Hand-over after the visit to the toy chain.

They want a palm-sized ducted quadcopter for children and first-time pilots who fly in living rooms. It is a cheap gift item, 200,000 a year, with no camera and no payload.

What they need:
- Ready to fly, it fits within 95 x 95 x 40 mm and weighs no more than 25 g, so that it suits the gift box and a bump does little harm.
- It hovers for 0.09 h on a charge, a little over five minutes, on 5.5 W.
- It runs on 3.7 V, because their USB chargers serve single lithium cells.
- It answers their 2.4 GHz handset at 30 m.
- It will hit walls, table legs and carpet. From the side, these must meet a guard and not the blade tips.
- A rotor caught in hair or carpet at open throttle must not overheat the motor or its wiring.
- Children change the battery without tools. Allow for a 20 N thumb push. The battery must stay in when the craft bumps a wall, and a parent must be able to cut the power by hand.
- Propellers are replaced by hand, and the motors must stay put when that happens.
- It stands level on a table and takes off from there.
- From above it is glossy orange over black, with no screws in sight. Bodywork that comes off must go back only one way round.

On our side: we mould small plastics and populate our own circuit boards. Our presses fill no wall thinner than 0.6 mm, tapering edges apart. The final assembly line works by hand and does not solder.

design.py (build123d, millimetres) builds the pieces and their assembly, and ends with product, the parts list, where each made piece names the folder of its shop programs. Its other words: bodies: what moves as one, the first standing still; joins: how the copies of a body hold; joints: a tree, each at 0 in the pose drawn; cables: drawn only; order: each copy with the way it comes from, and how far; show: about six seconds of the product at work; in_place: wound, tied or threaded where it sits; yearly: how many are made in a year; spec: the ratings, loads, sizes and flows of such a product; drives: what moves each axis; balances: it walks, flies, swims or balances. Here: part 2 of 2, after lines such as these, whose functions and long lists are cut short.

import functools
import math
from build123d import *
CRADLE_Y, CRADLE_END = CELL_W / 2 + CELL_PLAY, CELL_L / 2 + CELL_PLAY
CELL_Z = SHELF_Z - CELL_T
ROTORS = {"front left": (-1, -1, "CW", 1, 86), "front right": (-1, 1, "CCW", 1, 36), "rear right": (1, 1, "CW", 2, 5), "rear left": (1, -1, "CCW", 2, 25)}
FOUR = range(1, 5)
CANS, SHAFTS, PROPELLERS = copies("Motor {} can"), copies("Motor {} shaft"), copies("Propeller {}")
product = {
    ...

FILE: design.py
    "order": [
        {"put": ["Frame-1"]},
        # Each motor's plug is first fed down its sleeve and out of a window by hand, and the leads are drawn after it
        *[{"put": [can, shaft], "from": [0, 0, 1], "travel": 25} for can, shaft in zip(CANS, SHAFTS)],
        {"group": "board", "steps": [{"put": ["Flight board-1"]}, {"put": [f"Motor socket-{n}" for n in FOUR], "from": [0, 0, -1], "travel": 10},
                                     {"put": ["Lead glue-1"], "in_place": "poured"}]},
        {"put": ["@board"], "from": [0, 0, 1], "travel": 15},
        {"put": [f"Board screw-{n}" for n in FOUR], "from": [0, 0, 1], "travel": 10},
        # These plugs, and later the battery's plug and socket, are on their leads already, and are only led to their places
        {"put": [f"Motor plug-{n}" for n in FOUR], "from": [0, 0, -1], "travel": 22},
        {"put": ["Canopy-1"], "from": [0, 0, 1], "travel": 15},
        {"put": PROPELLERS, "from": [0, 0, 1], "travel": 15},
        {"put": ["Battery-1"], "from": [1, 0, 0], "travel": 60},
        {"put": ["Battery plug-1"], "from": [1, 0, 0], "travel": 25},
        {"put": ["Battery socket-1"], "from": [1, 0, 0], "travel": 20},
    ],
    "show": [
        {"move": {name: 720 for name in ROTORS}, "seconds": 2, "steady": True},
        {"light": True, "move": {name: 3600 for name in ROTORS}, "seconds": 4, "steady": True},
    ],
    "spec": {"grams": 22, "size": [83, 83, 33], "volts": 3.7, "watts": 5.5, "run_hours": 0.09,
             "loads": [{"on": "Frame-1", "newtons": 20, "way": [-1, 0, 0], "at": [-CRADLE_END, 0, CELL_Z + 1.5]}]},  # a thumb pushes the cell home
}
